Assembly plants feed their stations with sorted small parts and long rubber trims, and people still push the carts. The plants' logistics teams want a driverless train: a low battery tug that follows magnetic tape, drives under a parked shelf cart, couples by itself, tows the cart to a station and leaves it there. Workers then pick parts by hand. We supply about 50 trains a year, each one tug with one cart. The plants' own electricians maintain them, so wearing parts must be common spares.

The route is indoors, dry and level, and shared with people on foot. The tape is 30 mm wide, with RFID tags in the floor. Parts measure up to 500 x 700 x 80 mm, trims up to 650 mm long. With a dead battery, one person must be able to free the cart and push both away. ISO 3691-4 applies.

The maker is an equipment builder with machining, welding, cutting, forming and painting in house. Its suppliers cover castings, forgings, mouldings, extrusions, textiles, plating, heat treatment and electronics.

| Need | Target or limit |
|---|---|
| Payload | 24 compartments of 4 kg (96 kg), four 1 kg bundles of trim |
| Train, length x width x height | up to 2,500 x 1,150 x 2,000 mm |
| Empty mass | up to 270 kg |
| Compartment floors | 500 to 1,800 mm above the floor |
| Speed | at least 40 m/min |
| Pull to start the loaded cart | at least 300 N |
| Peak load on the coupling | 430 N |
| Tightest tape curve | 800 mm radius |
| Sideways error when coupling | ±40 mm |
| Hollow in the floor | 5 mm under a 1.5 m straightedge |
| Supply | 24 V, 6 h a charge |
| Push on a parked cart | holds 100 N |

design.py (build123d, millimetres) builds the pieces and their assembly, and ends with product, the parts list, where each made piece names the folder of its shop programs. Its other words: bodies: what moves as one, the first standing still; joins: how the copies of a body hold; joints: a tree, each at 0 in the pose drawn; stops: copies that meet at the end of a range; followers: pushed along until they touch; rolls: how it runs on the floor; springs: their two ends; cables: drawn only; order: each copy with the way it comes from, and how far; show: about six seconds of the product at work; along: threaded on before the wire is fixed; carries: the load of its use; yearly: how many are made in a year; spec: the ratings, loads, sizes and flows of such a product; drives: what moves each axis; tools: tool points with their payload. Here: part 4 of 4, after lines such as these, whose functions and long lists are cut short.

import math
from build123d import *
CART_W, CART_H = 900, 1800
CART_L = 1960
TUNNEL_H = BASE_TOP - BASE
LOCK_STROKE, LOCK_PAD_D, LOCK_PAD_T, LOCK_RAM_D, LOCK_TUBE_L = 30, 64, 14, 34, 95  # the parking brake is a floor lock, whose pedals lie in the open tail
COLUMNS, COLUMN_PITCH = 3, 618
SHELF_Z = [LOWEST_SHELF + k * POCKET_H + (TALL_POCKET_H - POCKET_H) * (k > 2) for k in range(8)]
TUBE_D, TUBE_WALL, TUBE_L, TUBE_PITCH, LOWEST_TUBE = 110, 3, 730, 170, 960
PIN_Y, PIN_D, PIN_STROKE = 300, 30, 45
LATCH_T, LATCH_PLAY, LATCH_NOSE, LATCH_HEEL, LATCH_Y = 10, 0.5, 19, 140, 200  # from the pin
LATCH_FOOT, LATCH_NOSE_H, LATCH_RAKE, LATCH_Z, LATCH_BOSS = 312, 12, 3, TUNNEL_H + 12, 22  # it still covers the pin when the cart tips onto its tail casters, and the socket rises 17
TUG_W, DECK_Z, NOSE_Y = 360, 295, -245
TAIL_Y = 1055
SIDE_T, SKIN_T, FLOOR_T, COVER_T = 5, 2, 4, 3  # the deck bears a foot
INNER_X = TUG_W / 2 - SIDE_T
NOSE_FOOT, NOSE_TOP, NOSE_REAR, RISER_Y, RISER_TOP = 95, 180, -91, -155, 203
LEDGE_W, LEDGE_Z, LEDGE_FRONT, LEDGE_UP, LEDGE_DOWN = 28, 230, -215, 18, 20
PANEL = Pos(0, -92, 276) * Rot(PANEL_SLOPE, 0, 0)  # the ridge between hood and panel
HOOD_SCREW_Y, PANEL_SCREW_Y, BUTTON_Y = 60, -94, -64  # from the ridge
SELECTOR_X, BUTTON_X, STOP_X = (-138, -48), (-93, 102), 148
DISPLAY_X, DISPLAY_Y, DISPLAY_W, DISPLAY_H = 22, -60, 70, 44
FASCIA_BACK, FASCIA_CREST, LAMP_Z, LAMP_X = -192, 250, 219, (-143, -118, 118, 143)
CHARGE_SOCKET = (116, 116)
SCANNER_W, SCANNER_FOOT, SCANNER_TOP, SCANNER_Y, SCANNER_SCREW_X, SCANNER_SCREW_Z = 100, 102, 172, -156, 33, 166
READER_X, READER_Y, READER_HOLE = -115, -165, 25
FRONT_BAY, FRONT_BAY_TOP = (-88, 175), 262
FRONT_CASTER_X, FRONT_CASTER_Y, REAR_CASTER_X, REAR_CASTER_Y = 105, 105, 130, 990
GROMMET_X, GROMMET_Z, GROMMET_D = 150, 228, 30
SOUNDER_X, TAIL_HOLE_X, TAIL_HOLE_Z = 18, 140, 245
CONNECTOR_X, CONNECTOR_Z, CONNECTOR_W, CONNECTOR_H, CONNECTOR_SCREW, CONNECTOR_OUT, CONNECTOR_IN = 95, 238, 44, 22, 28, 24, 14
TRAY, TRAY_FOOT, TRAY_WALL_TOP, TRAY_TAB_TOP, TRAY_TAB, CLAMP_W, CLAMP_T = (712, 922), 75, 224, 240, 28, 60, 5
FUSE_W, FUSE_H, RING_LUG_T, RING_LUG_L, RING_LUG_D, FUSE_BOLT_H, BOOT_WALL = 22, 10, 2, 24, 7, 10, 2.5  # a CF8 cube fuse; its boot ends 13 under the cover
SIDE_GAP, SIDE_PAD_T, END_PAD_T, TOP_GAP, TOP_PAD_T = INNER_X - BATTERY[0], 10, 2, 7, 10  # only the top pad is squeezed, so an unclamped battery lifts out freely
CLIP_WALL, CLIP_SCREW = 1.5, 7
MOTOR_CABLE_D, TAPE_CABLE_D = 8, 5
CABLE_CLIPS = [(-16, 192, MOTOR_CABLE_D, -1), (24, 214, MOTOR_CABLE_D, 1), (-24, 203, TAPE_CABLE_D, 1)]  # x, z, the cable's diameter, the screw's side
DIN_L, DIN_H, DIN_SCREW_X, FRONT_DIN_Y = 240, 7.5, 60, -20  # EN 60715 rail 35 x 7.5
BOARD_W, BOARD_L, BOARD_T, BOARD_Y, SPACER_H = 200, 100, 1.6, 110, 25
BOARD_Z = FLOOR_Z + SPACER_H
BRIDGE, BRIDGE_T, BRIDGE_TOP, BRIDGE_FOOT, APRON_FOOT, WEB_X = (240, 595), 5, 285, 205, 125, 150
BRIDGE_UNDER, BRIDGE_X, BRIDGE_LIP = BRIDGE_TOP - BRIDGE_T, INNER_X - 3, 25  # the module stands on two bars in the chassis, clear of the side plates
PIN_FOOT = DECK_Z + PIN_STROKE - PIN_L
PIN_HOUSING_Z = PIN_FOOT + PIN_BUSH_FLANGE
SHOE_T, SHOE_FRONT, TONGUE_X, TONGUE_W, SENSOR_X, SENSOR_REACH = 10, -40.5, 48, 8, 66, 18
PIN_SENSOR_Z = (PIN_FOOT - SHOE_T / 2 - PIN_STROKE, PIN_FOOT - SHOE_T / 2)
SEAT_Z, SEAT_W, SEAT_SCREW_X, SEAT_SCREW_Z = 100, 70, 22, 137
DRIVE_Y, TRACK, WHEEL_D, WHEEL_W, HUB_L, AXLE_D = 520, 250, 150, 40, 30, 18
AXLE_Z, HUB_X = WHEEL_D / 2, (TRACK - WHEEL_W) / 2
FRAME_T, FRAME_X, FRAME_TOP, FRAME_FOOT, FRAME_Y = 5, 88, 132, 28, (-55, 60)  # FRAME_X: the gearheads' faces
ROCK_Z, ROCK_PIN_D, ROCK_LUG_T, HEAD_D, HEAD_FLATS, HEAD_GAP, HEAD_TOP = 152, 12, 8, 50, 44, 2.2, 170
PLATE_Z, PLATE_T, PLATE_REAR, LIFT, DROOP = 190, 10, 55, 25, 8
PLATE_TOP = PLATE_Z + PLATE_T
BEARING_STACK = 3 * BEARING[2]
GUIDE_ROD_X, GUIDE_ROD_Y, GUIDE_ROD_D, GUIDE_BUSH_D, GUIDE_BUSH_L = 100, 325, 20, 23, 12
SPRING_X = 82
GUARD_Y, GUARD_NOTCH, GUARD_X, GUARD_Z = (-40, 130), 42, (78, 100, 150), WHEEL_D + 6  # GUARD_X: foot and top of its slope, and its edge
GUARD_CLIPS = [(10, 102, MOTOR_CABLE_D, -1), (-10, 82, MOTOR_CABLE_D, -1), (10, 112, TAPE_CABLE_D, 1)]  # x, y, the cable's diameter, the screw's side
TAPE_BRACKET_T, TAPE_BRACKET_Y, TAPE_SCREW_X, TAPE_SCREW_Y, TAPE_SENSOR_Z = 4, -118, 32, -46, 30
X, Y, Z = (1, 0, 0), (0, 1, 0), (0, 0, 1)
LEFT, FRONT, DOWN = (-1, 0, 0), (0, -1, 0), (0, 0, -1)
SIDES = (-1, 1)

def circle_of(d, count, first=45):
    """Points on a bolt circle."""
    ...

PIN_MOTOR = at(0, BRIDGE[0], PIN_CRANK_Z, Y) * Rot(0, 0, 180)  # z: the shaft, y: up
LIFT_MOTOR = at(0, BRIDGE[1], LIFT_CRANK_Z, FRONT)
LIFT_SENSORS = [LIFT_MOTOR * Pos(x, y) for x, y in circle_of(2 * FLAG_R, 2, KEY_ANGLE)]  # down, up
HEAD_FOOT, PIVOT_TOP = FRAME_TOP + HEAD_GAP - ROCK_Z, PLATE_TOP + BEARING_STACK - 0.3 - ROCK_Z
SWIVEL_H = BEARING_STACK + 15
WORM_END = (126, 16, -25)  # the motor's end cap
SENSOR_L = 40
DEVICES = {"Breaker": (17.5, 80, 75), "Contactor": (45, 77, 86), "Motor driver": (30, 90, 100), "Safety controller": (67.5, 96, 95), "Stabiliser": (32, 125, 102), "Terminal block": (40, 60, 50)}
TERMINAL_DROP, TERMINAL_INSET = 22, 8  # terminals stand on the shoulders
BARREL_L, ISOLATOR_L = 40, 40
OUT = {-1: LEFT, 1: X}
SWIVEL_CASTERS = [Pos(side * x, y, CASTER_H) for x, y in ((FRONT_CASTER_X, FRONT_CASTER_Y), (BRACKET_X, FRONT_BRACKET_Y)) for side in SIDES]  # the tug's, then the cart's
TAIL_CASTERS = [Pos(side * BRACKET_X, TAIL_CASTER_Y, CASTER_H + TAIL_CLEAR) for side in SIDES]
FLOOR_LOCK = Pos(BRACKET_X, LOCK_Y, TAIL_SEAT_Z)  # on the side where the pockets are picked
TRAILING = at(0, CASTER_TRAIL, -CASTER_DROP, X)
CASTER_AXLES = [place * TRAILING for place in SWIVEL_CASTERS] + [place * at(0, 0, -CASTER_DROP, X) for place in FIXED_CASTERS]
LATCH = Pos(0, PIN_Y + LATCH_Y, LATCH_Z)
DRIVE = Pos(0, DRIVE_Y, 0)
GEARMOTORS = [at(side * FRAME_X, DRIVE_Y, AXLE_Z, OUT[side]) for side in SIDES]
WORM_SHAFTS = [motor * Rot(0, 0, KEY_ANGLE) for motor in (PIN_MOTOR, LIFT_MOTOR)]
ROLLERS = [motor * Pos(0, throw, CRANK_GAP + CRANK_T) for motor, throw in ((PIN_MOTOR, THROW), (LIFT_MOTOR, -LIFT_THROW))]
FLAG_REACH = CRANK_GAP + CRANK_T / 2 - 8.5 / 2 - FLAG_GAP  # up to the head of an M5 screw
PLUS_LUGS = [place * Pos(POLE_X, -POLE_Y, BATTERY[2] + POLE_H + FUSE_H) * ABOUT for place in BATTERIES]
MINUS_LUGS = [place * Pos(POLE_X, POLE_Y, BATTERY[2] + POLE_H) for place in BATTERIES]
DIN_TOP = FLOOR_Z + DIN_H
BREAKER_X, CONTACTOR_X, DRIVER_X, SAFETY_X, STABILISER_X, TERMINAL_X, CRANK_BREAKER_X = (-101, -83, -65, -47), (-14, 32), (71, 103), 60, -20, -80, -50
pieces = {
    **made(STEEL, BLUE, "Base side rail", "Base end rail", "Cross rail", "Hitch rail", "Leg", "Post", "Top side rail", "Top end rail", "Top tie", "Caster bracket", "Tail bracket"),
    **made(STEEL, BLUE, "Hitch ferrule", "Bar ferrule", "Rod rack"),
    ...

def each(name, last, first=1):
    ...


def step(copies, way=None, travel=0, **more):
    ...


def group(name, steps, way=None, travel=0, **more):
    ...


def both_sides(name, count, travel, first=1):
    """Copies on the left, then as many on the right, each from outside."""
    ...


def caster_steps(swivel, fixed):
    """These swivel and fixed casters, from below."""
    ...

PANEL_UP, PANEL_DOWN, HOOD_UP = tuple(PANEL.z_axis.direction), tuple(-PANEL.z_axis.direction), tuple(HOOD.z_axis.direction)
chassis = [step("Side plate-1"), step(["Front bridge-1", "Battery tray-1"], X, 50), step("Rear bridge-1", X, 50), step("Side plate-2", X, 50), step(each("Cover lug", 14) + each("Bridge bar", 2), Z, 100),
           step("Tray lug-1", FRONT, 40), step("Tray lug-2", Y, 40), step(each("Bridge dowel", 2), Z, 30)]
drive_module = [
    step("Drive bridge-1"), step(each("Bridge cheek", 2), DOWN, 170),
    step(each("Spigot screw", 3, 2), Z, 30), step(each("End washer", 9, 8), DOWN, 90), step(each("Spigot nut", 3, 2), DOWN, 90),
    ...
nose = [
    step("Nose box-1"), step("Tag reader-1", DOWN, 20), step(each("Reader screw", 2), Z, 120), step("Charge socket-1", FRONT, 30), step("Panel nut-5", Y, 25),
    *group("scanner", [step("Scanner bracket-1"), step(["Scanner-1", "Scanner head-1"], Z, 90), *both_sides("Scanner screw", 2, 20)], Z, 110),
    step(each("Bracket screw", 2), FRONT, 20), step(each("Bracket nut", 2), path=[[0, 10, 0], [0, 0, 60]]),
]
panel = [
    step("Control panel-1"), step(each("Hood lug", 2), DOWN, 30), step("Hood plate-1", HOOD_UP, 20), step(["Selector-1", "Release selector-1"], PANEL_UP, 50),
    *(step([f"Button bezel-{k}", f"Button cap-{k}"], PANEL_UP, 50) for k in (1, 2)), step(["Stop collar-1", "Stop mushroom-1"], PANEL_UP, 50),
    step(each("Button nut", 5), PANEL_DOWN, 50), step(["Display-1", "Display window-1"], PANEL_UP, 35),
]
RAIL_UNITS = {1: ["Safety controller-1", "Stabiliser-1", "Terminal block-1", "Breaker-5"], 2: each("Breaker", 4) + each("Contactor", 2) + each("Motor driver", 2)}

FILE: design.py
tug = [
    *chassis, step(each("Grommet", 2), FRONT, 15), step(each("Grommet", 4, 3), Y, 15),
    step("Cable duct-1", X, 40), step("Cable duct-2", LEFT, 40), step("Module connector-1", Y, 30), step(each("Connector screw", 2), Y, 20),
    *group("drive module", drive_module, Z, 300), step(each("Bridge screw", 6), Z, 30),
    *caster_steps((1, 2), (1, 2)), step(each("Caster bolt", 16), DOWN, 160), step(each("Caster nut", 8), Z, 150),
    *(step(each("Caster nut", k + 3, k), path=[[0, 0, 40], [-20 * side, -14, 0], [0, 0, 110]]) for k, side in zip((9, 13), SIDES)),
    step("Sounder-1", FRONT, 25), step("Panel nut-6", Y, 20),
    step("Main switch-1", path=[[0, -40, 0], [0, 0, 80]]), step("Button nut-6", Y, 40),
    step(each("DIN rail", 2), Z, 150), step(each("Rail screw", 4), Z, 150), step(RAIL_UNITS[1] + RAIL_UNITS[2], Z, 150),
    step(each("Board spacer", 6), Z, 150), step("Control board-1", Z, 120), step(each("Board screw", 6), Z, 120),
    step(each("Motor cable clip", 2) + ["Sensor cable clip-1"], DOWN, 120), step(each("Clip screw", 3), path=[[0, -16, 0], [0, 0, -120]]),
    step(each("Side pad", 2) + each("End pad", 2), Z, 180), step("Battery-1", Z, 230), step("Battery-2", Z, 230), step(each("Clamp spacer", 2), Z, 60),
    *group("battery clamp", [step("Battery clamp-1"), step("Top pad-1", DOWN, 20)], Z, 60), step(each("Battery screw", 2), Z, 70),
    step(each("Pole fuse", 2), Z, 50), step(each("Ring lug", 4), Z, 50), step(each("Fuse bolt", 2) + each("Pole bolt", 2), Z, 60), step(each("Fuse boot", 2) + each("Pole boot", 2), Z, 50),
    *group("nose", nose, DOWN, 120), step("Left side rail-1", LEFT, 20), step("Right side rail-1", X, 20), *both_sides("Side screw", 7, 45),
    *group("panel", panel, PANEL_UP, 90), step(each("Cover screw", 12, 11), PANEL_UP, 40), *both_sides("Hood screw", 1, 20),
    *group("fascia", [step("Fascia-1"), step(each("Lamp", 4), FRONT, 40), step(each("Panel nut", 4), path=[[0, 30, 0], [0, 0, -30]])], FRONT, 70), step(each("Cover screw", 14, 13), FRONT, 20),
    *group("front cover", [step("Front cover-1"), step("Pin wiper-1", Z, 15)], Z, 60), step("Battery cover-1", Z, 20), step(each("Cover screw", 10), Z, 20),
]

cart_frame = [
    step("Base side rail-1"), step(each("Cross rail", 3) + each("Hitch rail", 2), Z, 60), step("Base side rail-2", X, 60), step("Base end rail-1", FRONT, 60), step("Base end rail-2", Y, 60),
    step(each("Leg", 4) + each("Caster bracket", 4) + each("Tail bracket", 2), DOWN, 40), step(each("Post", 4), Z, 40),
    step(each("Top side rail", 2), Z, 40), step(each("Top end rail", 2) + each("Top tie", 2), Z, 40), *both_sides("Skirt", 1, 30),
    step(each("Hitch ferrule", 4) + each("Bar ferrule", 8), Z, 50), step(each("Rod rack", 2), Y, 30), step(each("Rod rack", 4, 3), FRONT, 30),
]
hitch = [step("Hitch plate-1"), step("Hitch socket-1", DOWN, 20), step(each("Latch lug", 2), Z, 20), step("Hitch latch-1", Z, 70), step("Latch pin-1", X, 40), step("Latch clip-1", Z, 20)]
pockets = [
    step("End wall-1"), step("Bar sleeve-1", Z, 30), step(each("Rod sleeve", 8), FRONT, 20),
    *(one for k, wall in enumerate(("Divider-1", "Divider-2", "End wall-2")) for one in (
        step(each("Shelf", 8 * k + 8, 8 * k + 1) + [f"Pocket roof-{k + 1}"], Y, 40), step(each("Stiffener", 8 * k + 8, 8 * k + 1), X, 20), step(f"Pocket back-{k + 1}", LEFT, 40), step(wall, Y, 40),
        step(f"Bar sleeve-{k + 2}", Z, 30))),
    step(each("Rod sleeve", 16, 9), Y, 20), step(each("Hanging bar", 4), X, CART_W), step(each("Piping", 4), X, 20),
]
carrier = [
    step("Carrier rail-1"), step(each("Carrier upright", 4), Z, 20), step("Carrier rail-2", Z, 20), step(each("Clamp saddle", 8), FRONT, 20), step(each("Clear tube", 4), FRONT, 70),
    step(each("Clamp band", 8), FRONT, 70), step(each("Clamp screw", 16), FRONT, 70), step(each("Clamp nut", 16), path=[[0, 12, 0], [30, 0, 0]]),
]
cart = [
    *cart_frame, step(each("Caster shim", 4, 3), DOWN, 40), step(each("Caster shim", 2), DOWN, 40), *caster_steps((3, 4, 5, 6), (3, 4)), step(["Floor lock-1", "Floor lock foot-1"], DOWN, 40),
    step(each("Caster bolt", 36, 17) + each("Tail bolt", 8), DOWN, 160),
    *(step(each("Caster nut", k + 3, k), path=[[0, 0, 22], [-140 * side, 0, 0]]) for k, side in zip(range(17, 45, 4), (*SIDES, *SIDES, 1, *SIDES))),
    *group("hitch", hitch, DOWN, 50), step(each("Hitch bolt", 4), Z, 70), step(each("Hitch washer", 4), DOWN, 50), step(each("Hitch nut", 4), DOWN, 50),
    *group("pockets", pockets, X, CART_W + 20), step(each("Bar screw", 8), Z, 65), step(each("Sleeve rod", 16), X, CART_W), *both_sides("Rod plug", 16, 40),
    *(step(each("Rod pin", k + 7, k), path=[[0, 0, 25], [-30, 0, 0], [0, 60 * end, 0]]) for k, end in zip((1, 9), SIDES)), step(each("Rod pin", 32, 17), path=[[0, 0, 25], [40, 0, 0]]),
    *group("carrier", carrier, FRONT, 30), step(each("Front strap", 4), FRONT, 20), step(["Back strap-1", "Back strap-3"], LEFT, 70), step(["Back strap-2", "Back strap-4", "Keeper chain-1"], X, 70), step(each("Strap bolt", 8), FRONT, 60),
    step("Bumper-1", FRONT, 20), step("Bumper-2", Y, 20), step(each("Bumper screw", 3), FRONT, 25), step(each("Bumper screw", 6, 4), Y, 25),
    *(one for k, side in enumerate(SIDES) for one in (step([f"Corner buffer-{k + 1}", f"Corner buffer-{k + 3}"], OUT[side], 20), step([f"Bumper screw-{k + 7}", f"Bumper screw-{k + 9}"], OUT[side], 25))),
    step("Label-1", X, 200), step("Route tag-1", Z, 100), step(each("Trim bundle", 4), X, TUBE_L),
]


def copies_in(steps):
    return [name for one in steps for name in (copies_in(one["steps"]) if "group" in one else one["put"]) if name[0] != "@"]


# ---------------------------------------------------------------- Bodies and joints
CASTER_NAMES = ["tug left", "tug right", "cart left", "cart right"]
TAIL_NAMES = ["left tail", "right tail"]
moving = {
    "lift plate": ["Lift plate-1", "Lift yoke-1", "Swivel housing-1", "Outer spacer-1", "Encoder-1", *each("Guide sleeve", 2), *each("Guide bush", 4),
                   *each("Stop post", 2), *each("Stop buffer", 2), *each("End washer", 4, 3), *each("Plate spigot screw", 2),
                   *each("Swivel housing screw", 4), *each("Bearing outer ring", 2), *each("Encoder screw", 2)],
    "pivot": ["Pivot-1", "Inner spacer-1", "End washer-5", "Encoder magnet-1", "Pivot screw-1", "Rocker pin-1", "Rocker clip-1", *each("Bearing inner ring", 2)],
    "drive frame": ["Drive frame-1", "Tape bracket-1", "Tape sensor-1", *each("Rocker lug", 2), *each("Drive gearmotor", 2), *each("Gearhead screw", 8), *each("Tape sensor screw", 2), *each("Tape bracket screw", 2),
                    "Wheel guard-1", *each("Guard grommet", 2), *each("Guard screw", 3), *each("Motor cable clip", 4, 3), "Sensor cable clip-2", *each("Clip screw", 6, 4)],
    **{f"{side} wheel": [f"Drive shaft-{k}", f"Drive wheel-{k}", f"End washer-{k + 5}", f"Wheel nut-{k}"] for k, side in ((1, "left"), (2, "right"))},
    "tow pin": ["Tow pin-1", "Pin shoe-1", "End washer-1", "Shoe screw-1"],
    **{f"{name} crank": [f"{name.title()} gearmotor shaft-1", f"Crank-{k}", screw, f"Roller stud-{k}"] for k, name, screw in ((1, "pin", "Crank set screw-1"), (2, "lift", "Flag screw-1"))},
    "pin roller": ["Roller-1"], "lift roller": ["Roller-2"], "latch": ["Hitch latch-1"], "floor lock": ["Floor lock foot-1"],
    **{f"{name} fork": [f"Caster fork-{k}"] for k, name in enumerate(CASTER_NAMES, 1)},
    **{f"{name} front wheel": [f"Caster wheel-{k}"] for k, name in enumerate(CASTER_NAMES, 1)},
    **{f"{name} {part}": [f"Caster {part}-{k}"] for k, name in enumerate(TAIL_NAMES, 5) for part in ("fork", "wheel")},
    **{f"{name} rear wheel": [f"Fixed wheel-{k}"] for k, name in enumerate(CASTER_NAMES, 1)},
}
bodies = {"tug": ["Side plate-1"], "cart": [name for name in copies_in(cart) if not any(name in body for body in moving.values())], **moving}


def joint(name, kind, on, moves, place, axis, span=None, **more):
    return {"name": name, "type": kind, "on": on, "moves": moves, "at": list(place.position), "axis": list(axis), **({"range": list(span)} if span else {}), **more}


def swing_until(across, along, reach):
    """Degrees that a corner turns until its distance across is reach."""
    return math.degrees(math.asin(reach / math.hypot(across, along)) - math.atan2(across, along))


ROCK_RANGE = round(swing_until(-HEAD_FOOT, HEAD_D / 2, ROCK_Z - FRAME_TOP), 2)
HITCH_RANGE = round(swing_until(TUG_W / 2 + LEDGE_W, TAIL_Y - PIN_Y, CART_W / 2), 2)
LATCH_RANGE = round(swing_until(LATCH_FOOT + LATCH_NOSE_H - LATCH_Z, LATCH_Y - LATCH_NOSE, TUNNEL_H - LATCH_Z), 2)

joints = [
    joint("drive lift", "slide", "tug", "lift plate", Pos(0, GUIDE_ROD_Y, PLATE_TOP), Z, (0, LIFT)),  # in a dip of the floor it also drops by DROOP, to the rods' feet
    joint("swivel", "hinge", "lift plate", "pivot", DRIVE * Pos(0, 0, PLATE_TOP + BEARING_STACK / 2), Z, (-90, 90)),  # steered by the wheels' difference in speed
    joint("rocker", "hinge", "pivot", "drive frame", DRIVE * Pos(0, 0, ROCK_Z), Y, (-ROCK_RANGE, ROCK_RANGE), holds_by="load", after={"lift crank": 180}),
    *(joint(name, "hinge", "drive frame", name, place, X) for name, place in zip(("left wheel", "right wheel"), GEARMOTORS)),
    joint("tow pin", "slide", "tug", "tow pin", Pos(0, PIN_Y, PIN_HOUSING_Z), Z, (-PIN_STROKE, 0)),
    *(joint(f"{name} crank", "hinge", "tug", f"{name} crank", place, Y) for name, place in zip(("pin", "lift"), WORM_SHAFTS)),
    *(joint(f"{name} roller", "hinge", f"{name} crank", f"{name} roller", place, Y) for name, place in zip(("pin", "lift"), ROLLERS)),
    # The cart stands on its own casters, and is let go by drawing the pin down; nobody lifts it off
    joint("hitch", "hinge", "tug", "cart", Pos(0, PIN_Y, DECK_Z + PIN_STROKE - 10), Z, (-HITCH_RANGE, HITCH_RANGE), lifts_off=True),
    joint("latch", "hinge", "cart", "latch", LATCH, LEFT, (0, LATCH_RANGE)),
    joint("floor lock", "slide", "cart", "floor lock", FLOOR_LOCK * Pos(0, 0, -LOCK_TUBE_L), DOWN, (0, LOCK_STROKE), holds_by=["Floor lock-1", "Floor lock foot-1"]),
    *(joint(f"{name} caster", "hinge", "cart", f"{name} fork", place, Z) for name, place in zip(TAIL_NAMES, TAIL_CASTERS)),
    *(joint(f"{name} wheel", "hinge", f"{name} fork", f"{name} wheel", place * TRAILING, X) for name, place in zip(TAIL_NAMES, TAIL_CASTERS)),
    *(joint(f"{name} caster", "hinge", name.split()[0], f"{name} fork", place, Z) for name, place in zip(CASTER_NAMES, SWIVEL_CASTERS)),
    *(joint(f"{name} front wheel", "hinge", f"{name} fork", f"{name} front wheel", place, X) for name, place in zip(CASTER_NAMES, CASTER_AXLES)),
    *(joint(f"{name} rear wheel", "hinge", name.split()[0], f"{name} rear wheel", place, X) for name, place in zip(CASTER_NAMES, CASTER_AXLES[4:])),
]


def joined(how, first, seconds):
    return [[first, second, how] for second in seconds]


CORNERS = [(k + 1, k % 2 + 1, k // 2 + 1) for k in range(4)]  # corner, side, end
WALLS = ["End wall-1", "Divider-1", "Divider-2", "End wall-2"]
CROSS_RAILS = each("Cross rail", 3) + each("Hitch rail", 2)
# All welds are MAG; the skirts are stitch welded. Bushes, rods and rocker pin are greased.
# Every screw in a tapped hole, and each roller stud, is set with medium threadlocker; the list leaves that out
joins = [
    *(j for k in (1, 2) for j in joined("weld", f"Base side rail-{k}", CROSS_RAILS + each("Base end rail", 2) + [f"Skirt-{k}", f"Tail bracket-{k}"])),
    *(j for k in (1, 2) for j in joined("weld", f"Top side rail-{k}", each("Top end rail", 2) + each("Top tie", 2))),
    *(j for k, side, end in CORNERS for j in joined("weld", f"Leg-{k}", [f"Base side rail-{side}", f"Base end rail-{end}", f"Skirt-{side}"])),
    *(j for k, side, end in CORNERS for j in joined("weld", f"Post-{k}", [f"Base side rail-{side}", f"Base end rail-{end}", f"Top side rail-{side}", f"Top end rail-{end}"])),
    *(j for k, side, end in CORNERS for j in joined("weld", f"Caster bracket-{k}", ["Cross rail-1", "Hitch rail-1"] if end == 1 else each("Cross rail", 3, 2))),
    *([f"Post-{k}", f"Rod rack-{k}", "weld"] for k, side, end in CORNERS),
    *([f"Hitch rail-{end}", f"Hitch ferrule-{k}", "weld"] for k, side, end in CORNERS), *([f"Top side rail-{k % 2 + 1}", f"Bar ferrule-{k + 1}", "weld"] for k in range(8)),
    *joined("weld", "Hitch plate-1", ["Hitch socket-1", *each("Latch lug", 2)]),
    *(j for k in (1, 2) for j in joined("weld", f"Carrier rail-{k}", each("Carrier upright", 4))),
    *([f"Carrier upright-{k % 2 + 2}", f"Clamp saddle-{k + 1}", "weld"] for k in range(8)),
    *([f"Clamp band-{k + 1}", f"Clear tube-{k // 2 + 1}", "clamp"] for k in range(8)),
    *([f"Trim bundle-{k}", f"Clear tube-{k}", "rests"] for k in range(1, 5)),
    *(j for k in range(COLUMNS) for wall in WALLS[k:k + 2] for j in joined("sew", wall, each("Shelf", 8 * k + 8, 8 * k + 1) + [f"Pocket back-{k + 1}"])),
    *([wall, f"Bar sleeve-{k}", "sew"] for k, wall in enumerate(WALLS, 1)), *(j for k in range(1, COLUMNS + 1) for j in joined("sew", f"Pocket roof-{k}", each("Bar sleeve", k + 1, k))),
    *([f"Shelf-{k}", f"Stiffener-{k}", "sew"] for k in range(1, 25)),  # it lies in a sewn hem that isn't drawn
    *([wall, f"Piping-{k}", "sew"] for k, wall in enumerate(WALLS, 1)),  # by a flag that isn't drawn
    *joined("sew", "End wall-1", each("Rod sleeve", 8)), *joined("sew", "End wall-2", each("Rod sleeve", 16, 9)),
    ["Label-1", "Post-2", "glue"], ["Route tag-1", "Top end rail-1", "glue"],
    ["Keeper chain-1", "Strap bolt-8", "rests"],  # its top link hangs on the bolt
    *(j for k in (1, 2) for j in joined("weld", f"Side plate-{k}", ["Front bridge-1", "Battery tray-1", "Rear bridge-1", f"Bridge bar-{k}", *each("Cover lug", 14)[k - 1::2]])),
    *joined("weld", "Battery tray-1", ["Rear bridge-1", *each("Tray lug", 2)]), *joined("weld", "Lift plate-1", ["Lift yoke-1", *each("Guide sleeve", 2), *each("Stop post", 2)]),
    *joined("weld", "Drive bridge-1", each("Bridge cheek", 2)), *joined("weld", "Drive frame-1", each("Rocker lug", 2)), *joined("weld", "Control panel-1", each("Hood lug", 2)),
    *([f"Sleeve rod-{k % 16 + 1}", f"{name}-{k + 1}", "press"] for name in ("Rod pin", "Rod plug") for k in range(32)),
    *([f"{seat}-{k}", f"{boot}-{k}", "press"] for seat, boot in (("Pole fuse", "Fuse boot"), ("Battery", "Pole boot")) for k in (1, 2)), *([f"Side plate-{k}", f"Cable duct-{k}", "glue"] for k in (1, 2)),
    *([f"Stop post-{k}", f"Stop buffer-{k}", "press"] for k in (1, 2)), *([f"Bridge bar-{k}", f"Bridge dowel-{k}", "press"] for k in (1, 2)),
    *joined("press", "Pin housing-1", each("Pin bush", 2)), *([f"Guide sleeve-{k % 2 + 1}", f"Guide bush-{k + 1}", "press"] for k in range(4)),
    *(j for k, units in RAIL_UNITS.items() for j in joined("snap", f"DIN rail-{k}", units)),
    ["Control panel-1", "Display-1", "snap"], ["Control panel-1", "Hood plate-1", "glue"], *([f"Side plate-{k}", f"Side pad-{k}", "glue"] for k in (1, 2)), ["Battery clamp-1", "Top pad-1", "glue"],
    *joined("glue", "Battery tray-1", each("End pad", 2)),
]


# ---------------------------------------------------------------- Harness
PLUGS = {  # on the control board
    "supply": (-78, 36), "motor supply": (-58, 36), "pin motor": (-38, 36), "lift motor": (-18, 36), "left driver": (18, 36), "right driver": (39, 36), "tape": (60, 36), "encoder": (80, 36),
    "lift down": (-88, 14), "lift up": (-88, -4), "pin down": (88, 14), "pin up": (88, -4),
    "reader": (-78, -36), "buttons": (-56, -36), "display": (-34, -36), "sounder": (18, -36), "safety": (36, -36), "lamps": (54, -36), "battery": (74, -36),
}
OVER_RAIL, CHANNEL_X, CHANNEL_Z = DECK_Z - 14, INNER_X - SIDE_GAP / 2, TRAY_WALL_TOP + 6
LOOP_BOWS = (158, 152, 156)  # how far out the slack loops of the right motor, the left motor and the tape sensor reach
RED, BLACK_WIRE, GREY_CABLE, ORANGE = "#b5221c plastic", "black plastic", "grey plastic", "#e0701a plastic"


def cable(d, finish, *corners):
    """Straight runs between the corners, each bent at about three diameters. A corner on a moving body starts with that body's name."""
    spots = [(c[0], Vector(c[1:])) if isinstance(c[0], str) else ("tug", Vector(c)) for c in corners]
    legs = [b - a for (_, a), (_, b) in zip(spots, spots[1:])]
    setbacks = [0, *(3.5 * d * math.tan(math.radians(before.get_angle(after)) / 2) + 1 for before, after in zip(legs, legs[1:])), 0]
    shares = [min(1, 0.96 * leg.length / (a + b)) for leg, a, b in zip(legs, setbacks, setbacks[1:])]
    through = [(*spots[0], legs[0])]
    for k, ((body, spot), before, after) in enumerate(zip(spots[1:], legs, legs[1:])):
        back = setbacks[k + 1] * min(shares[k:k + 2])
        through += [(body, spot - before.normalized() * back, before), (body, spot + after.normalized() * back, after)]
    through.append((*spots[-1], legs[-1]))
    return {"d": d, "finish": finish, "through": [[body, list(spot), list(way.normalized())] for body, spot, way in through]}


def terminal(name, x, end, height=OVER_RAIL):
    """From a terminal at the front (-1) or rear (1) of a unit on a rail, straight up."""
    w, l, h = DEVICES[name]
    y = (REAR_CASTER_Y if name in ("Breaker", "Contactor", "Motor driver") and x != CRANK_BREAKER_X else FRONT_DIN_Y) + end * (l / 2 - TERMINAL_INSET)
    return [(x, y, DIN_TOP + h - TERMINAL_DROP), (x, y, height)]


def plug(name, height):
    """Down into a plug of the board."""
    x, y = PLUGS[name]
    return [(x, BOARD_Y + y, height), (x, BOARD_Y + y, BOARD_Z + BOARD_T)]

def grommet(side, lane, start, end):
    """Through the front bay's grommets along one wall, from y to y; lanes 0 to 7 lie round the bore, and 8 in its middle."""
    x, z = [*circle_of(16, 8, 0), (0, 0)][lane]
    return [(side * (GROMMET_X + x), y, GROMMET_Z + z) for y in (start, end)]


def duct(side, lane, start=BRIDGE[1] + 20):
    """Forward through a duct; lanes 0 to 5 lie on its back, and 6 to 9, the drive module's own, before them."""
    x, z = (INNER_X - 5, 6 * lane - 15) if lane < 6 else (INNER_X - 13, 7 * (lane - 8))
    return [(side * x, y, GROMMET_Z + z) for y in (start, BRIDGE[0] - 8)]


def connector(pin, way, branch=False):
    """Out of the module's plug (1), or out of its socket into the front bay (-1); pins 0 to 7. A branch to the safety controller leaves beside its pin."""
    x, z = CONNECTOR_X + 10 * (pin % 4) - 15 + 4 * branch, CONNECTOR_Z + 10 * (pin // 4) - 5
    y = FRONT_BAY[1] + (CONNECTOR_OUT if way > 0 else -CONNECTOR_IN)
    return [(x, y, z), (x, y + way * (20 if way > 0 else 22 + 2 * pin + 50 * branch), z)]


def channel(side, z):
    """From the rear bay forward between battery and side plate, so that the battery lifts out freely."""
    return [(side * (CHANNEL_X - 35), TRAY[1] + 50, OVER_RAIL), (side * CHANNEL_X, TRAY[1] + 40, z), (side * CHANNEL_X, TRAY[0] - 22, z)]


def forward(side, lane, end):
    """Past the batteries and the drive module, into the front bay."""
    return [*channel(side, CHANNEL_Z + 8 + 5.5 * lane), *duct(side, lane), *grommet(side, lane, FRONT_BAY[1] + 14, end)]


def pole(lug, reach=18):
    """Out of a ring lug on a battery's pole."""
    return [tuple((lug * Pos(0, RING_LUG_L + y, RING_LUG_D / 2)).position) for y in (0, reach)]


def slack_loop(held, clip, bow):
    """From a clip on the guard out over its wing as far as bow, back through a clip on the tray's wall, and on to the other side.
    Each is 360 to 375 long from clip to clip; at full lock, bent at three diameters, it needs 275. The tape sensor's is tied to the right motor's."""
    (_, row, d, _), (x, z, _, _) = held, clip
    side, y, high = math.copysign(1, x), TRAY[0] - d / 2 - CLIP_WALL, GUARD_Z + SKIN_T + d / 2 + 3
    return [("drive frame", side * 45, DRIVE_Y + row, on_guard(d)), ("drive frame", side * (GUARD_X[1] - 6), DRIVE_Y + row, high), (side * bow, DRIVE_Y + row, high + 4),
            (side * bow, y, z), (x - side * 14, y, z), (-side * 105, TRAY[0] - 50 - 12 * (d < MOTOR_CABLE_D), CHANNEL_Z)]


def on_guard(d):
    """The height of a cable's middle in a clip on the guard."""
    return FRAME_TOP + SKIN_T + CLIP_WALL + d / 2


def from_motor(side, held):
    """Out of the top of a drive motor, and over toward the other side in the guard's grommet."""
    return [("drive frame", side * (FRAME_X - 40), DRIVE_Y + held[1], z) for z in (AXLE_Z + 37, on_guard(MOTOR_CABLE_D))]


def from_tape_sensor(held):
    """Back between the right gearhead and the frame, and up through the right grommet."""
    under = FRAME_TOP - FRAME_T - 3.5
    return [("drive frame", x, DRIVE_Y + y, z) for x, y, z in ((60, -135, TAPE_SENSOR_Z + 33), (60, -135, under), (72, -60, under), (72, held[1], under - 1), (48, held[1], under - 1), (33, held[1], on_guard(held[2])))]


def from_panel(x, y=BUTTON_Y + 11, z=6 - BARREL_L):
    start = (PANEL * Pos(x, y, z)).position
    return [tuple(start), (x, FRONT_BAY[0] - 24, start.Z + 4)]


SWITCH_Y = TAIL_Y - FLOOR_T - ISOLATOR_L
BAY_MOUTH, NOSE_MOUTH, GAP_Y = FRONT_BAY[1] - 22, FRONT_BAY[0] - 22, (FRONT_BAY[1] + BRIDGE[0]) / 2 - 6
PIN_MOTOR_END, LIFT_MOTOR_END = ((motor * Pos(WORM_END)).position for motor in (PIN_MOTOR, LIFT_MOTOR))
LAMP_BACK = NOSE_Y + 28
LIFT_SWITCH_ENDS = [(place * Pos(0, 0, FLAG_REACH - SENSOR_L)).position for place in LIFT_SENSORS]
MODULE_PINS = ["pin down", "pin up", "lift down", "tape", "pin motor", "lift up", "encoder", "lift motor"]  # on the module connector


def from_socket(x, z):
    return [(CHARGE_SOCKET[0] + x, y, CHARGE_SOCKET[1] + z) for y in (NOSE_Y + 20, -170 + 3 * z)]


def module_lead(name):
    return connector(MODULE_PINS.index(name), 1)[::-1]


# Rails
#   24 V battery, 25 A: two 12 V 40 Ah blocks in series, a 40 A fuse on each plus pole -> breaker 1 (25 A) -> main switch, which isolates for service.
#   24 V charge, 10 A: socket in the nose -> breaker 3 (10 A) -> ahead of the main switch. Its interlock pole goes to the safety controller, which keeps the drives dead and braked.
#   24 V drives, 20 A (28 A for a second): main switch -> breaker 2 -> contactor 1 -> contactor 2 -> both motor drivers.
#   24 V cranks, 2 A (4 A for seconds): breaker 2 -> breaker 5 (2 A) -> relay of the safety controller -> the board's motor plug, and back to the terminal block's minus.
#   24 V control, 5 A, of which 1.2 A are drawn: main switch -> breaker 4 (6 A) -> terminal block -> stabiliser -> control board and safety controller. No motor hangs on it.
#     The left selector latches, and switches the stabiliser, and so the whole tug, on and off. The board measures the battery at the terminal block, shows its charge and calls for
#     the charger at 23 V; at 21 V the stabiliser cuts off.
#   5 V, 1 A: regulator on the control board -> microcontroller, display, the encoder's first channel. Its second channel is fed by the safety controller.
# Loads and inputs
#   Drive motors (7 A, peak 14 A), their brakes, brake switches and Hall sensors: motor driver 1 and 2, an orange 8 mm hybrid cable of drag-chain grade each, plugged in at the driver.
#     Speed, torque limit, run and direction come from the board, which lowers the limit as the swivel turns; each driver sends speed pulses to the board. A cable from each driver's plug takes the pulses and the brake's switch to the safety controller.
#   Pin and lift motor (2 A each, one at a time, and only at a standstill): transistors Q1 and Q2, a 5 mm cable each. The board starts them softly, reads a shunt under each transistor
#     and cuts off over 4 A. If a transistor fails shut, the relay ends the run; a stalled motor's 8 A trip breaker 5 within seconds.
#   Stop button and scanner: two channels each into the safety controller, which drops both contactors and its relay; the brakes then close. It reports stop and warning field to the board.
#   Leave to travel: the safety controller closes the contactors only if both brakes report closed, which a latched lever prevents. It keeps them closed only while the lift-down switch
#     and the tape-present line are on, and holds the cranks' relay open while a wheel turns.
#   Release: the right selector springs back. Held over at a standstill, it closes the cranks' relay in spite of the scanner, for 10 s at most and never with the stop button pressed;
#     the board then draws the pin and lifts the drive. It must be seen open before each start. Without power, the latch and the brakes' levers are worked by hand.
#   Scanner fields: the safety controller picks them from the swivel's angle, on both of the encoder's channels, and from the wheel speeds: straight slow and fast within 5 deg,
#     a curve to each side up to 25 deg, a tight curve to each side, and all round if the channels disagree. All are wider than the cart. Over 5 deg the speed monitor allows 0.5 m/s,
#     over 25 deg 0.3 m/s. The board asks for the narrow field of the cart's tunnel on two opposite 24 V lines, and gets it only under 0.3 m/s.
#   Guidance: the tape sensor's six cores carry supply, position, tape present, fork left and fork right. The board stops the tug 100 mm after the tape ends, the safety controller at 150 mm.
#     Position and angle are valid from 0.5 to 4.5 V and pulled down on the board, so a broken core stops it too.
#   Crank motors, tape sensor, swivel encoder and four proximity switches: through the module connector to a plug each on the board; encoder, lift down and tape present also to the safety controller.
#   Tag reader, display: a plug each on the board; right selector and buttons: one plug together. Lamps and sounder: transistors Q3 and Q4.
cables = [
    cable(5, RED, *pole(MINUS_LUGS[0], 42), *pole(PLUS_LUGS[1], 42)[::-1]),
    cable(5, RED, *pole(PLUS_LUGS[0]), *terminal("Breaker", BREAKER_X[0], -1, 272)[::-1]),
    cable(5, RED, *terminal("Breaker", BREAKER_X[0] - 3, 1, 262), (-114, 975, 275), (-TAIL_HOLE_X + 6, 965, TAIL_HOLE_Z + 8), (-TAIL_HOLE_X + 6, SWITCH_Y, TAIL_HOLE_Z + 8)),
    cable(5, RED, *terminal("Breaker", BREAKER_X[1], 1, 280), (-110, 950, 284), (-TAIL_HOLE_X - 6, 955, TAIL_HOLE_Z + 8), (-TAIL_HOLE_X - 6, SWITCH_Y, TAIL_HOLE_Z + 8)),
    cable(5, RED, *terminal("Breaker", BREAKER_X[1], -1, 260), *terminal("Contactor", CONTACTOR_X[0] - 10, -1, 260)[::-1]),
    cable(5, RED, *terminal("Contactor", CONTACTOR_X[0] - 10, 1, 266), *terminal("Contactor", CONTACTOR_X[1] - 10, 1, 266)[::-1]),
    *(cable(4, RED, *terminal("Contactor", CONTACTOR_X[1] + x, -1, z), *terminal("Motor driver", DRIVER_X[k] - 9, -1, z)[::-1]) for k, x, z in ((0, 0, 274), (1, -8, 280))),
    *(cable(4, BLACK_WIRE, *pole(MINUS_LUGS[1]), *terminal("Motor driver", x + 9, -1, 276)[::-1]) for x in DRIVER_X),
    cable(4, RED, *terminal("Breaker", BREAKER_X[0] + 4, 1, 272), *terminal("Breaker", BREAKER_X[2], 1, 272)[::-1]),
    cable(4, RED, *terminal("Breaker", BREAKER_X[2], -1, OVER_RAIL + 4), *forward(1, 0, NOSE_MOUTH - 10), *from_socket(-3, 2)[::-1]),
    cable(4, BLACK_WIRE, *pole(MINUS_LUGS[1]), *forward(1, 1, NOSE_MOUTH - 10), *from_socket(3, 2)[::-1]),
    cable(3, GREY_CABLE, *from_socket(0, -3), *grommet(1, 7, NOSE_MOUTH, FRONT_BAY[0] + 30), *terminal("Safety controller", SAFETY_X + 20, -1, 262)[::-1]),
    cable(3, RED, *terminal("Breaker", BREAKER_X[1] + 4, 1, 256), *terminal("Breaker", BREAKER_X[3], 1, 256)[::-1]),
    cable(3, RED, *terminal("Breaker", BREAKER_X[3], -1, 275), *forward(-1, 0, 70), *terminal("Terminal block", TERMINAL_X - 14, 1, GROMMET_Z)[::-1]),
    cable(4, BLACK_WIRE, *pole(MINUS_LUGS[1]), (100, TRAY[1] + 50, OVER_RAIL + 4), *forward(-1, 1, 80), *terminal("Terminal block", TERMINAL_X - 5, 1, 236)[::-1]),
    cable(3, GREY_CABLE, *terminal("Terminal block", TERMINAL_X + 12, 1, 232), (TERMINAL_X + 12, 56, 232), *plug("battery", 232)),
    cable(4, RED, *terminal("Breaker", BREAKER_X[1] - 5, -1, 268), *forward(-1, 4, 92), *terminal("Breaker", CRANK_BREAKER_X, 1, 248)[::-1]),
    cable(3, BLACK_WIRE, *terminal("Terminal block", TERMINAL_X + 4, 1, 222), *plug("motor supply", 222)),
    cable(3, RED, *terminal("Breaker", CRANK_BREAKER_X, -1, 276), *terminal("Safety controller", SAFETY_X - 18, -1, 276)[::-1]),
    cable(3, RED, *terminal("Safety controller", SAFETY_X - 10, 1, 262), (SAFETY_X - 10, 70, 262), *plug("motor supply", 232)),
    cable(5, GREY_CABLE, *terminal("Terminal block", TERMINAL_X + 10, -1, 245), (STABILISER_X - 40, FRONT_DIN_Y - 54, 268), *terminal("Stabiliser", STABILISER_X, -1, 268)[::-1]),
    cable(5, GREY_CABLE, *terminal("Stabiliser", STABILISER_X - 8, 1, 270), *plug("supply", 255)),
    cable(5, GREY_CABLE, *terminal("Stabiliser", STABILISER_X + 8, 1, 274), *terminal("Safety controller", SAFETY_X - 16, 1, 274)[::-1]),
    cable(5, GREY_CABLE, *terminal("Safety controller", SAFETY_X - 4, 1, 270), *plug("safety", 262)),
    *(cable(4, GREY_CABLE, *terminal("Contactor", x + 14, 1, 276), *forward(-1, lane, 110), (SAFETY_X - 20, 60 + 3 * lane, 280), *terminal("Safety controller", SAFETY_X + 5 * lane - 7, 1, 280)[::-1])
      for lane, x in zip((2, 3), CONTACTOR_X)),
    *(cable(5, GREY_CABLE, *terminal("Motor driver", x + 8, 1), *forward(1, lane, BAY_MOUTH - 10), *plug(name, z))
      for x, lane, name, z in zip(DRIVER_X, (2, 3), ("left driver", "right driver"), (264, 258))),
    *(cable(4, GREY_CABLE, *terminal("Motor driver", x + 2, 1, 276), *forward(1, lane, 75), *terminal("Safety controller", SAFETY_X + 5 * lane - 6, 1, 270)[::-1]) for x, lane in zip(DRIVER_X, (4, 5))),
    *(cable(MOTOR_CABLE_D, ORANGE, *from_motor(side, held), *slack_loop(held, clip, bow), (side * CHANNEL_X, TRAY[0] - 50, CHANNEL_Z), *channel(side, CHANNEL_Z)[1::-1],
            *terminal("Motor driver", x - 6, 1, OVER_RAIL + 2)[::-1]) for side, x, held, clip, bow in zip(SIDES[::-1], DRIVER_X[::-1], GUARD_CLIPS, CABLE_CLIPS, LOOP_BOWS)),
    cable(5, BLACK_WIRE, tuple(PIN_MOTOR_END), (-GROMMET_X, PIN_MOTOR_END.Y, PIN_MOTOR_END.Z), (-GROMMET_X, PIN_MOTOR_END.Y, 255), (40, BRIDGE[0] - 14, 255), *module_lead("pin motor")),
    cable(5, BLACK_WIRE, tuple(LIFT_MOTOR_END), *duct(1, 9, LIFT_MOTOR_END.Y), *module_lead("lift motor")),
    cable(TAPE_CABLE_D, GREY_CABLE, *from_tape_sensor(GUARD_CLIPS[2]), *slack_loop(GUARD_CLIPS[2], CABLE_CLIPS[2], LOOP_BOWS[2]), *duct(1, 7, TRAY[0] - 62), *module_lead("tape")),
    cable(4, GREY_CABLE, *(("lift plate", x, DRIVE_Y + y, PLATE_TOP + z) for x, y, z in ((0, -27, SWIVEL_H + 8), (0, -55, SWIVEL_H + 8), (20, -70, 16))), (100, DRIVE_Y - 45, GROMMET_Z + 6),
          *duct(1, 8, DRIVE_Y - 80), *module_lead("encoder")),
    *(cable(3, BLACK_WIRE, (SENSOR_X, BRIDGE[0] + SENSOR_REACH - SENSOR_L, z), (SENSOR_X, GAP_Y, z), (SENSOR_X + 25, GAP_Y, z), (SENSOR_X + 25, BRIDGE[0] - 14, CONNECTOR_Z - 18), *module_lead(name))
      for z, name in zip(PIN_SENSOR_Z, ("pin down", "pin up"))),
    cable(3, BLACK_WIRE, tuple(LIFT_SWITCH_ENDS[0]), tuple(LIFT_SWITCH_ENDS[0] + (0, 22, 0)), *duct(1, 6, LIFT_SWITCH_ENDS[0].Y + 22), *module_lead("lift down")),
    cable(3, BLACK_WIRE, tuple(LIFT_SWITCH_ENDS[1]), tuple(LIFT_SWITCH_ENDS[1] + (0, 22, 0)), *duct(-1, 9, LIFT_SWITCH_ENDS[1].Y + 22), (-140, BRIDGE[0] - 10, 262), (40, BRIDGE[0] - 10, 262), *module_lead("lift up")),
    *(cable(3, GREY_CABLE, *connector(pin, -1), *plug(name, 214 + 3 * pin)) for pin, name in enumerate(MODULE_PINS)),
    *(cable(3, GREY_CABLE, *connector(MODULE_PINS.index(name), -1, branch=True), *terminal("Safety controller", SAFETY_X + x, 1, z)[::-1]) for name, x, z in (("encoder", 23, 268), ("lift down", 27, 263), ("tape", 31, 258))),
    cable(3, GREY_CABLE, *from_panel(SELECTOR_X[0]), *grommet(-1, 0, NOSE_MOUTH + 8, FRONT_BAY[0] + 20), (STABILISER_X - 50, FRONT_BAY[0] + 14, 262), *terminal("Stabiliser", STABILISER_X - 10, -1, 262)[::-1]),
    cable(3, GREY_CABLE, *from_panel(SELECTOR_X[1] + 4), *grommet(1, 3, NOSE_MOUTH, FRONT_BAY[0] + 20), *terminal("Safety controller", SAFETY_X - 9, -1, 264)[::-1]),
    *(cable(3, GREY_CABLE, *from_panel(x), *grommet(side, lane, NOSE_MOUTH + 8, 40), *plug("buttons", z)) for x, side, lane, z in zip((SELECTOR_X[1], *BUTTON_X), (-1, -1, 1), (1, 2, 2), (232, 238, 244))),
    cable(4, GREY_CABLE, *from_panel(DISPLAY_X - 20, DISPLAY_Y + DISPLAY_H / 2 - 0.2, -14), *grommet(-1, 3, NOSE_MOUTH, 45), *plug("display", 244)),
    cable(4, GREY_CABLE, *from_panel(STOP_X), *grommet(1, 8, FRONT_BAY[0] - 10, FRONT_BAY[0] + 26), *terminal("Safety controller", SAFETY_X + 14, -1, 268)[::-1]),
    cable(5, GREY_CABLE, (38, SCANNER_Y + 44, SCANNER_TOP + 3), (38, SCANNER_Y + 44, 198), (115, SCANNER_Y + 44, 198), *grommet(1, 4, NOSE_MOUTH - 2, FRONT_BAY[0] + 24), *terminal("Safety controller", SAFETY_X, -1, 272)[::-1]),
    cable(4, GREY_CABLE, (READER_X, READER_Y, NOSE_FOOT + 8), (READER_X, READER_Y, 160), *grommet(-1, 6, NOSE_MOUTH, 50), *plug("reader", 220)),
    cable(3, BLACK_WIRE, (LAMP_X[2] + 4, LAMP_BACK, LAMP_Z), (LAMP_X[2] + 7, -125, LAMP_Z), *grommet(1, 5, NOSE_MOUTH + 6, 45), *plug("lamps", 228)),
    *(cable(2.5, BLACK_WIRE, (a, LAMP_BACK, LAMP_Z), (a, LAMP_BACK + 20, LAMP_Z), (b, LAMP_BACK + 20, LAMP_Z), (b, LAMP_BACK, LAMP_Z)) for a, b in zip(LAMP_X, LAMP_X[1:])),
    cable(3, BLACK_WIRE, (SOUNDER_X, FRONT_BAY[0] + 14, GROMMET_Z), (SOUNDER_X, 40, GROMMET_Z), *plug("sounder", GROMMET_Z)),
]

product = {
    "name": "Tape-guided tunnel tug with pocket cart",
    "yearly": 50,
    "pieces": pieces,
    "bodies": bodies,
    "joins": joins,
    "joints": joints,
    "stops": [
        *({"joint": "swivel", "at": 90 * side, "between": ["Rocker pin-1", f"Stop buffer-{k}"]} for k, side in zip((1, 2), SIDES)),
        *({"joint": "rocker", "at": side * ROCK_RANGE, "between": ["Pivot-1", "Drive frame-1"]} for side in SIDES),
        {"joint": "tow pin", "at": 0, "between": ["Pin shoe-1", "Pin bush-1"]},
        {"joint": "latch", "at": 0, "between": ["Hitch latch-1", "Hitch plate-1"]}, {"joint": "latch", "at": LATCH_RANGE, "between": ["Hitch latch-1", "Hitch rail-1"]},
    ],
    "followers": [{"joint": "tow pin", "between": ["Pin shoe-1", "Roller-1"], "toward": 1}, {"joint": "drive lift", "between": ["Lift yoke-1", "Roller-2"], "toward": -1}],
    "springs": [
        {"copy": "Pin spring-1", "from": ["tug", [0, PIN_Y, SEAT_Z]], "to": ["tow pin", [0, PIN_Y, PIN_FOOT - SHOE_T]]},
        *({"copy": f"Drive spring-{k}", "from": ["lift plate", [side * SPRING_X, DRIVE_Y, PLATE_TOP]], "to": ["tug", [side * SPRING_X, DRIVE_Y, BRIDGE_UNDER]]} for k, side in zip((1, 2), SIDES)),
    ],
    "rolls": {"along": list(FRONT), "wheels": [["left wheel", "Drive wheel-1"], ["right wheel", "Drive wheel-2"],
                                               *([f"{name} {end} wheel", *moving[f"{name} {end} wheel"]] for end in ("front", "rear") for name in CASTER_NAMES)]},
    "drives": [
        *({"joint": name, "by": [f"Drive gearmotor-{k}", f"Drive shaft-{k}"], "rated": 8, "peak": 16, "speed": 600, "brake": True} for k, name in ((1, "left wheel"), (2, "right wheel"))),
        {"joint": "pin crank", "by": ["Pin gearmotor-1", "Pin gearmotor shaft-1"], "rated": 6, "peak": 12, "speed": 120, "brake": False},
        {"joint": "lift crank", "by": ["Lift gearmotor-1", "Lift gearmotor shaft-1"], "rated": 20, "peak": 30, "speed": 48, "brake": False},
    ],
    "tools": [{"on": "Shelf-12", "at": [0, CART_L / 2, sum(SHELF_Z) / len(SHELF_Z)], "payload_kg": 96}],
    "carries": [{"on": each("Shelf", COLUMNS * len(SHELF_Z)), "newtons": 940}],
    "cables": cables,
    "order": [*tug, *group("cart", cart, FRONT, CART_L - NOSE_Y, aside={name: [0, 0, -PIN_STROKE] for name in moving["tow pin"]})],  # the tug drives under the cart, its pin pressed down
    "show": [
        {"move": {"roll": 600}, "seconds": 1.5},
        {"move": {"swivel": 50, "hitch": -8}, "seconds": 1},
        {"move": {"swivel": 0, "hitch": 0, "roll": 900}, "seconds": 1},
        {"move": {"pin crank": 180}, "seconds": 0.8},
        {"move": {"lift crank": 180}, "seconds": 0.8},
        {"move": {"lift crank": 360, "pin crank": 360}, "seconds": 1},
    ],
    "spec": {
        "grams": 215000, "volts": 24, "run_hours": 6,
        "loads": [{"on": "Tow pin-1", "newtons": 430, "way": list(Y), "at": [0, PIN_Y, DECK_Z + PIN_STROKE - 12]}],
        "work": [{"drive": "pin crank", "by": "motor", "out": "tow pin", "travel": PIN_STROKE, "rated": 6000}, {"drive": "lift crank", "by": "motor", "out": "drive lift", "travel": LIFT, "rated": 20000}],
    },
}
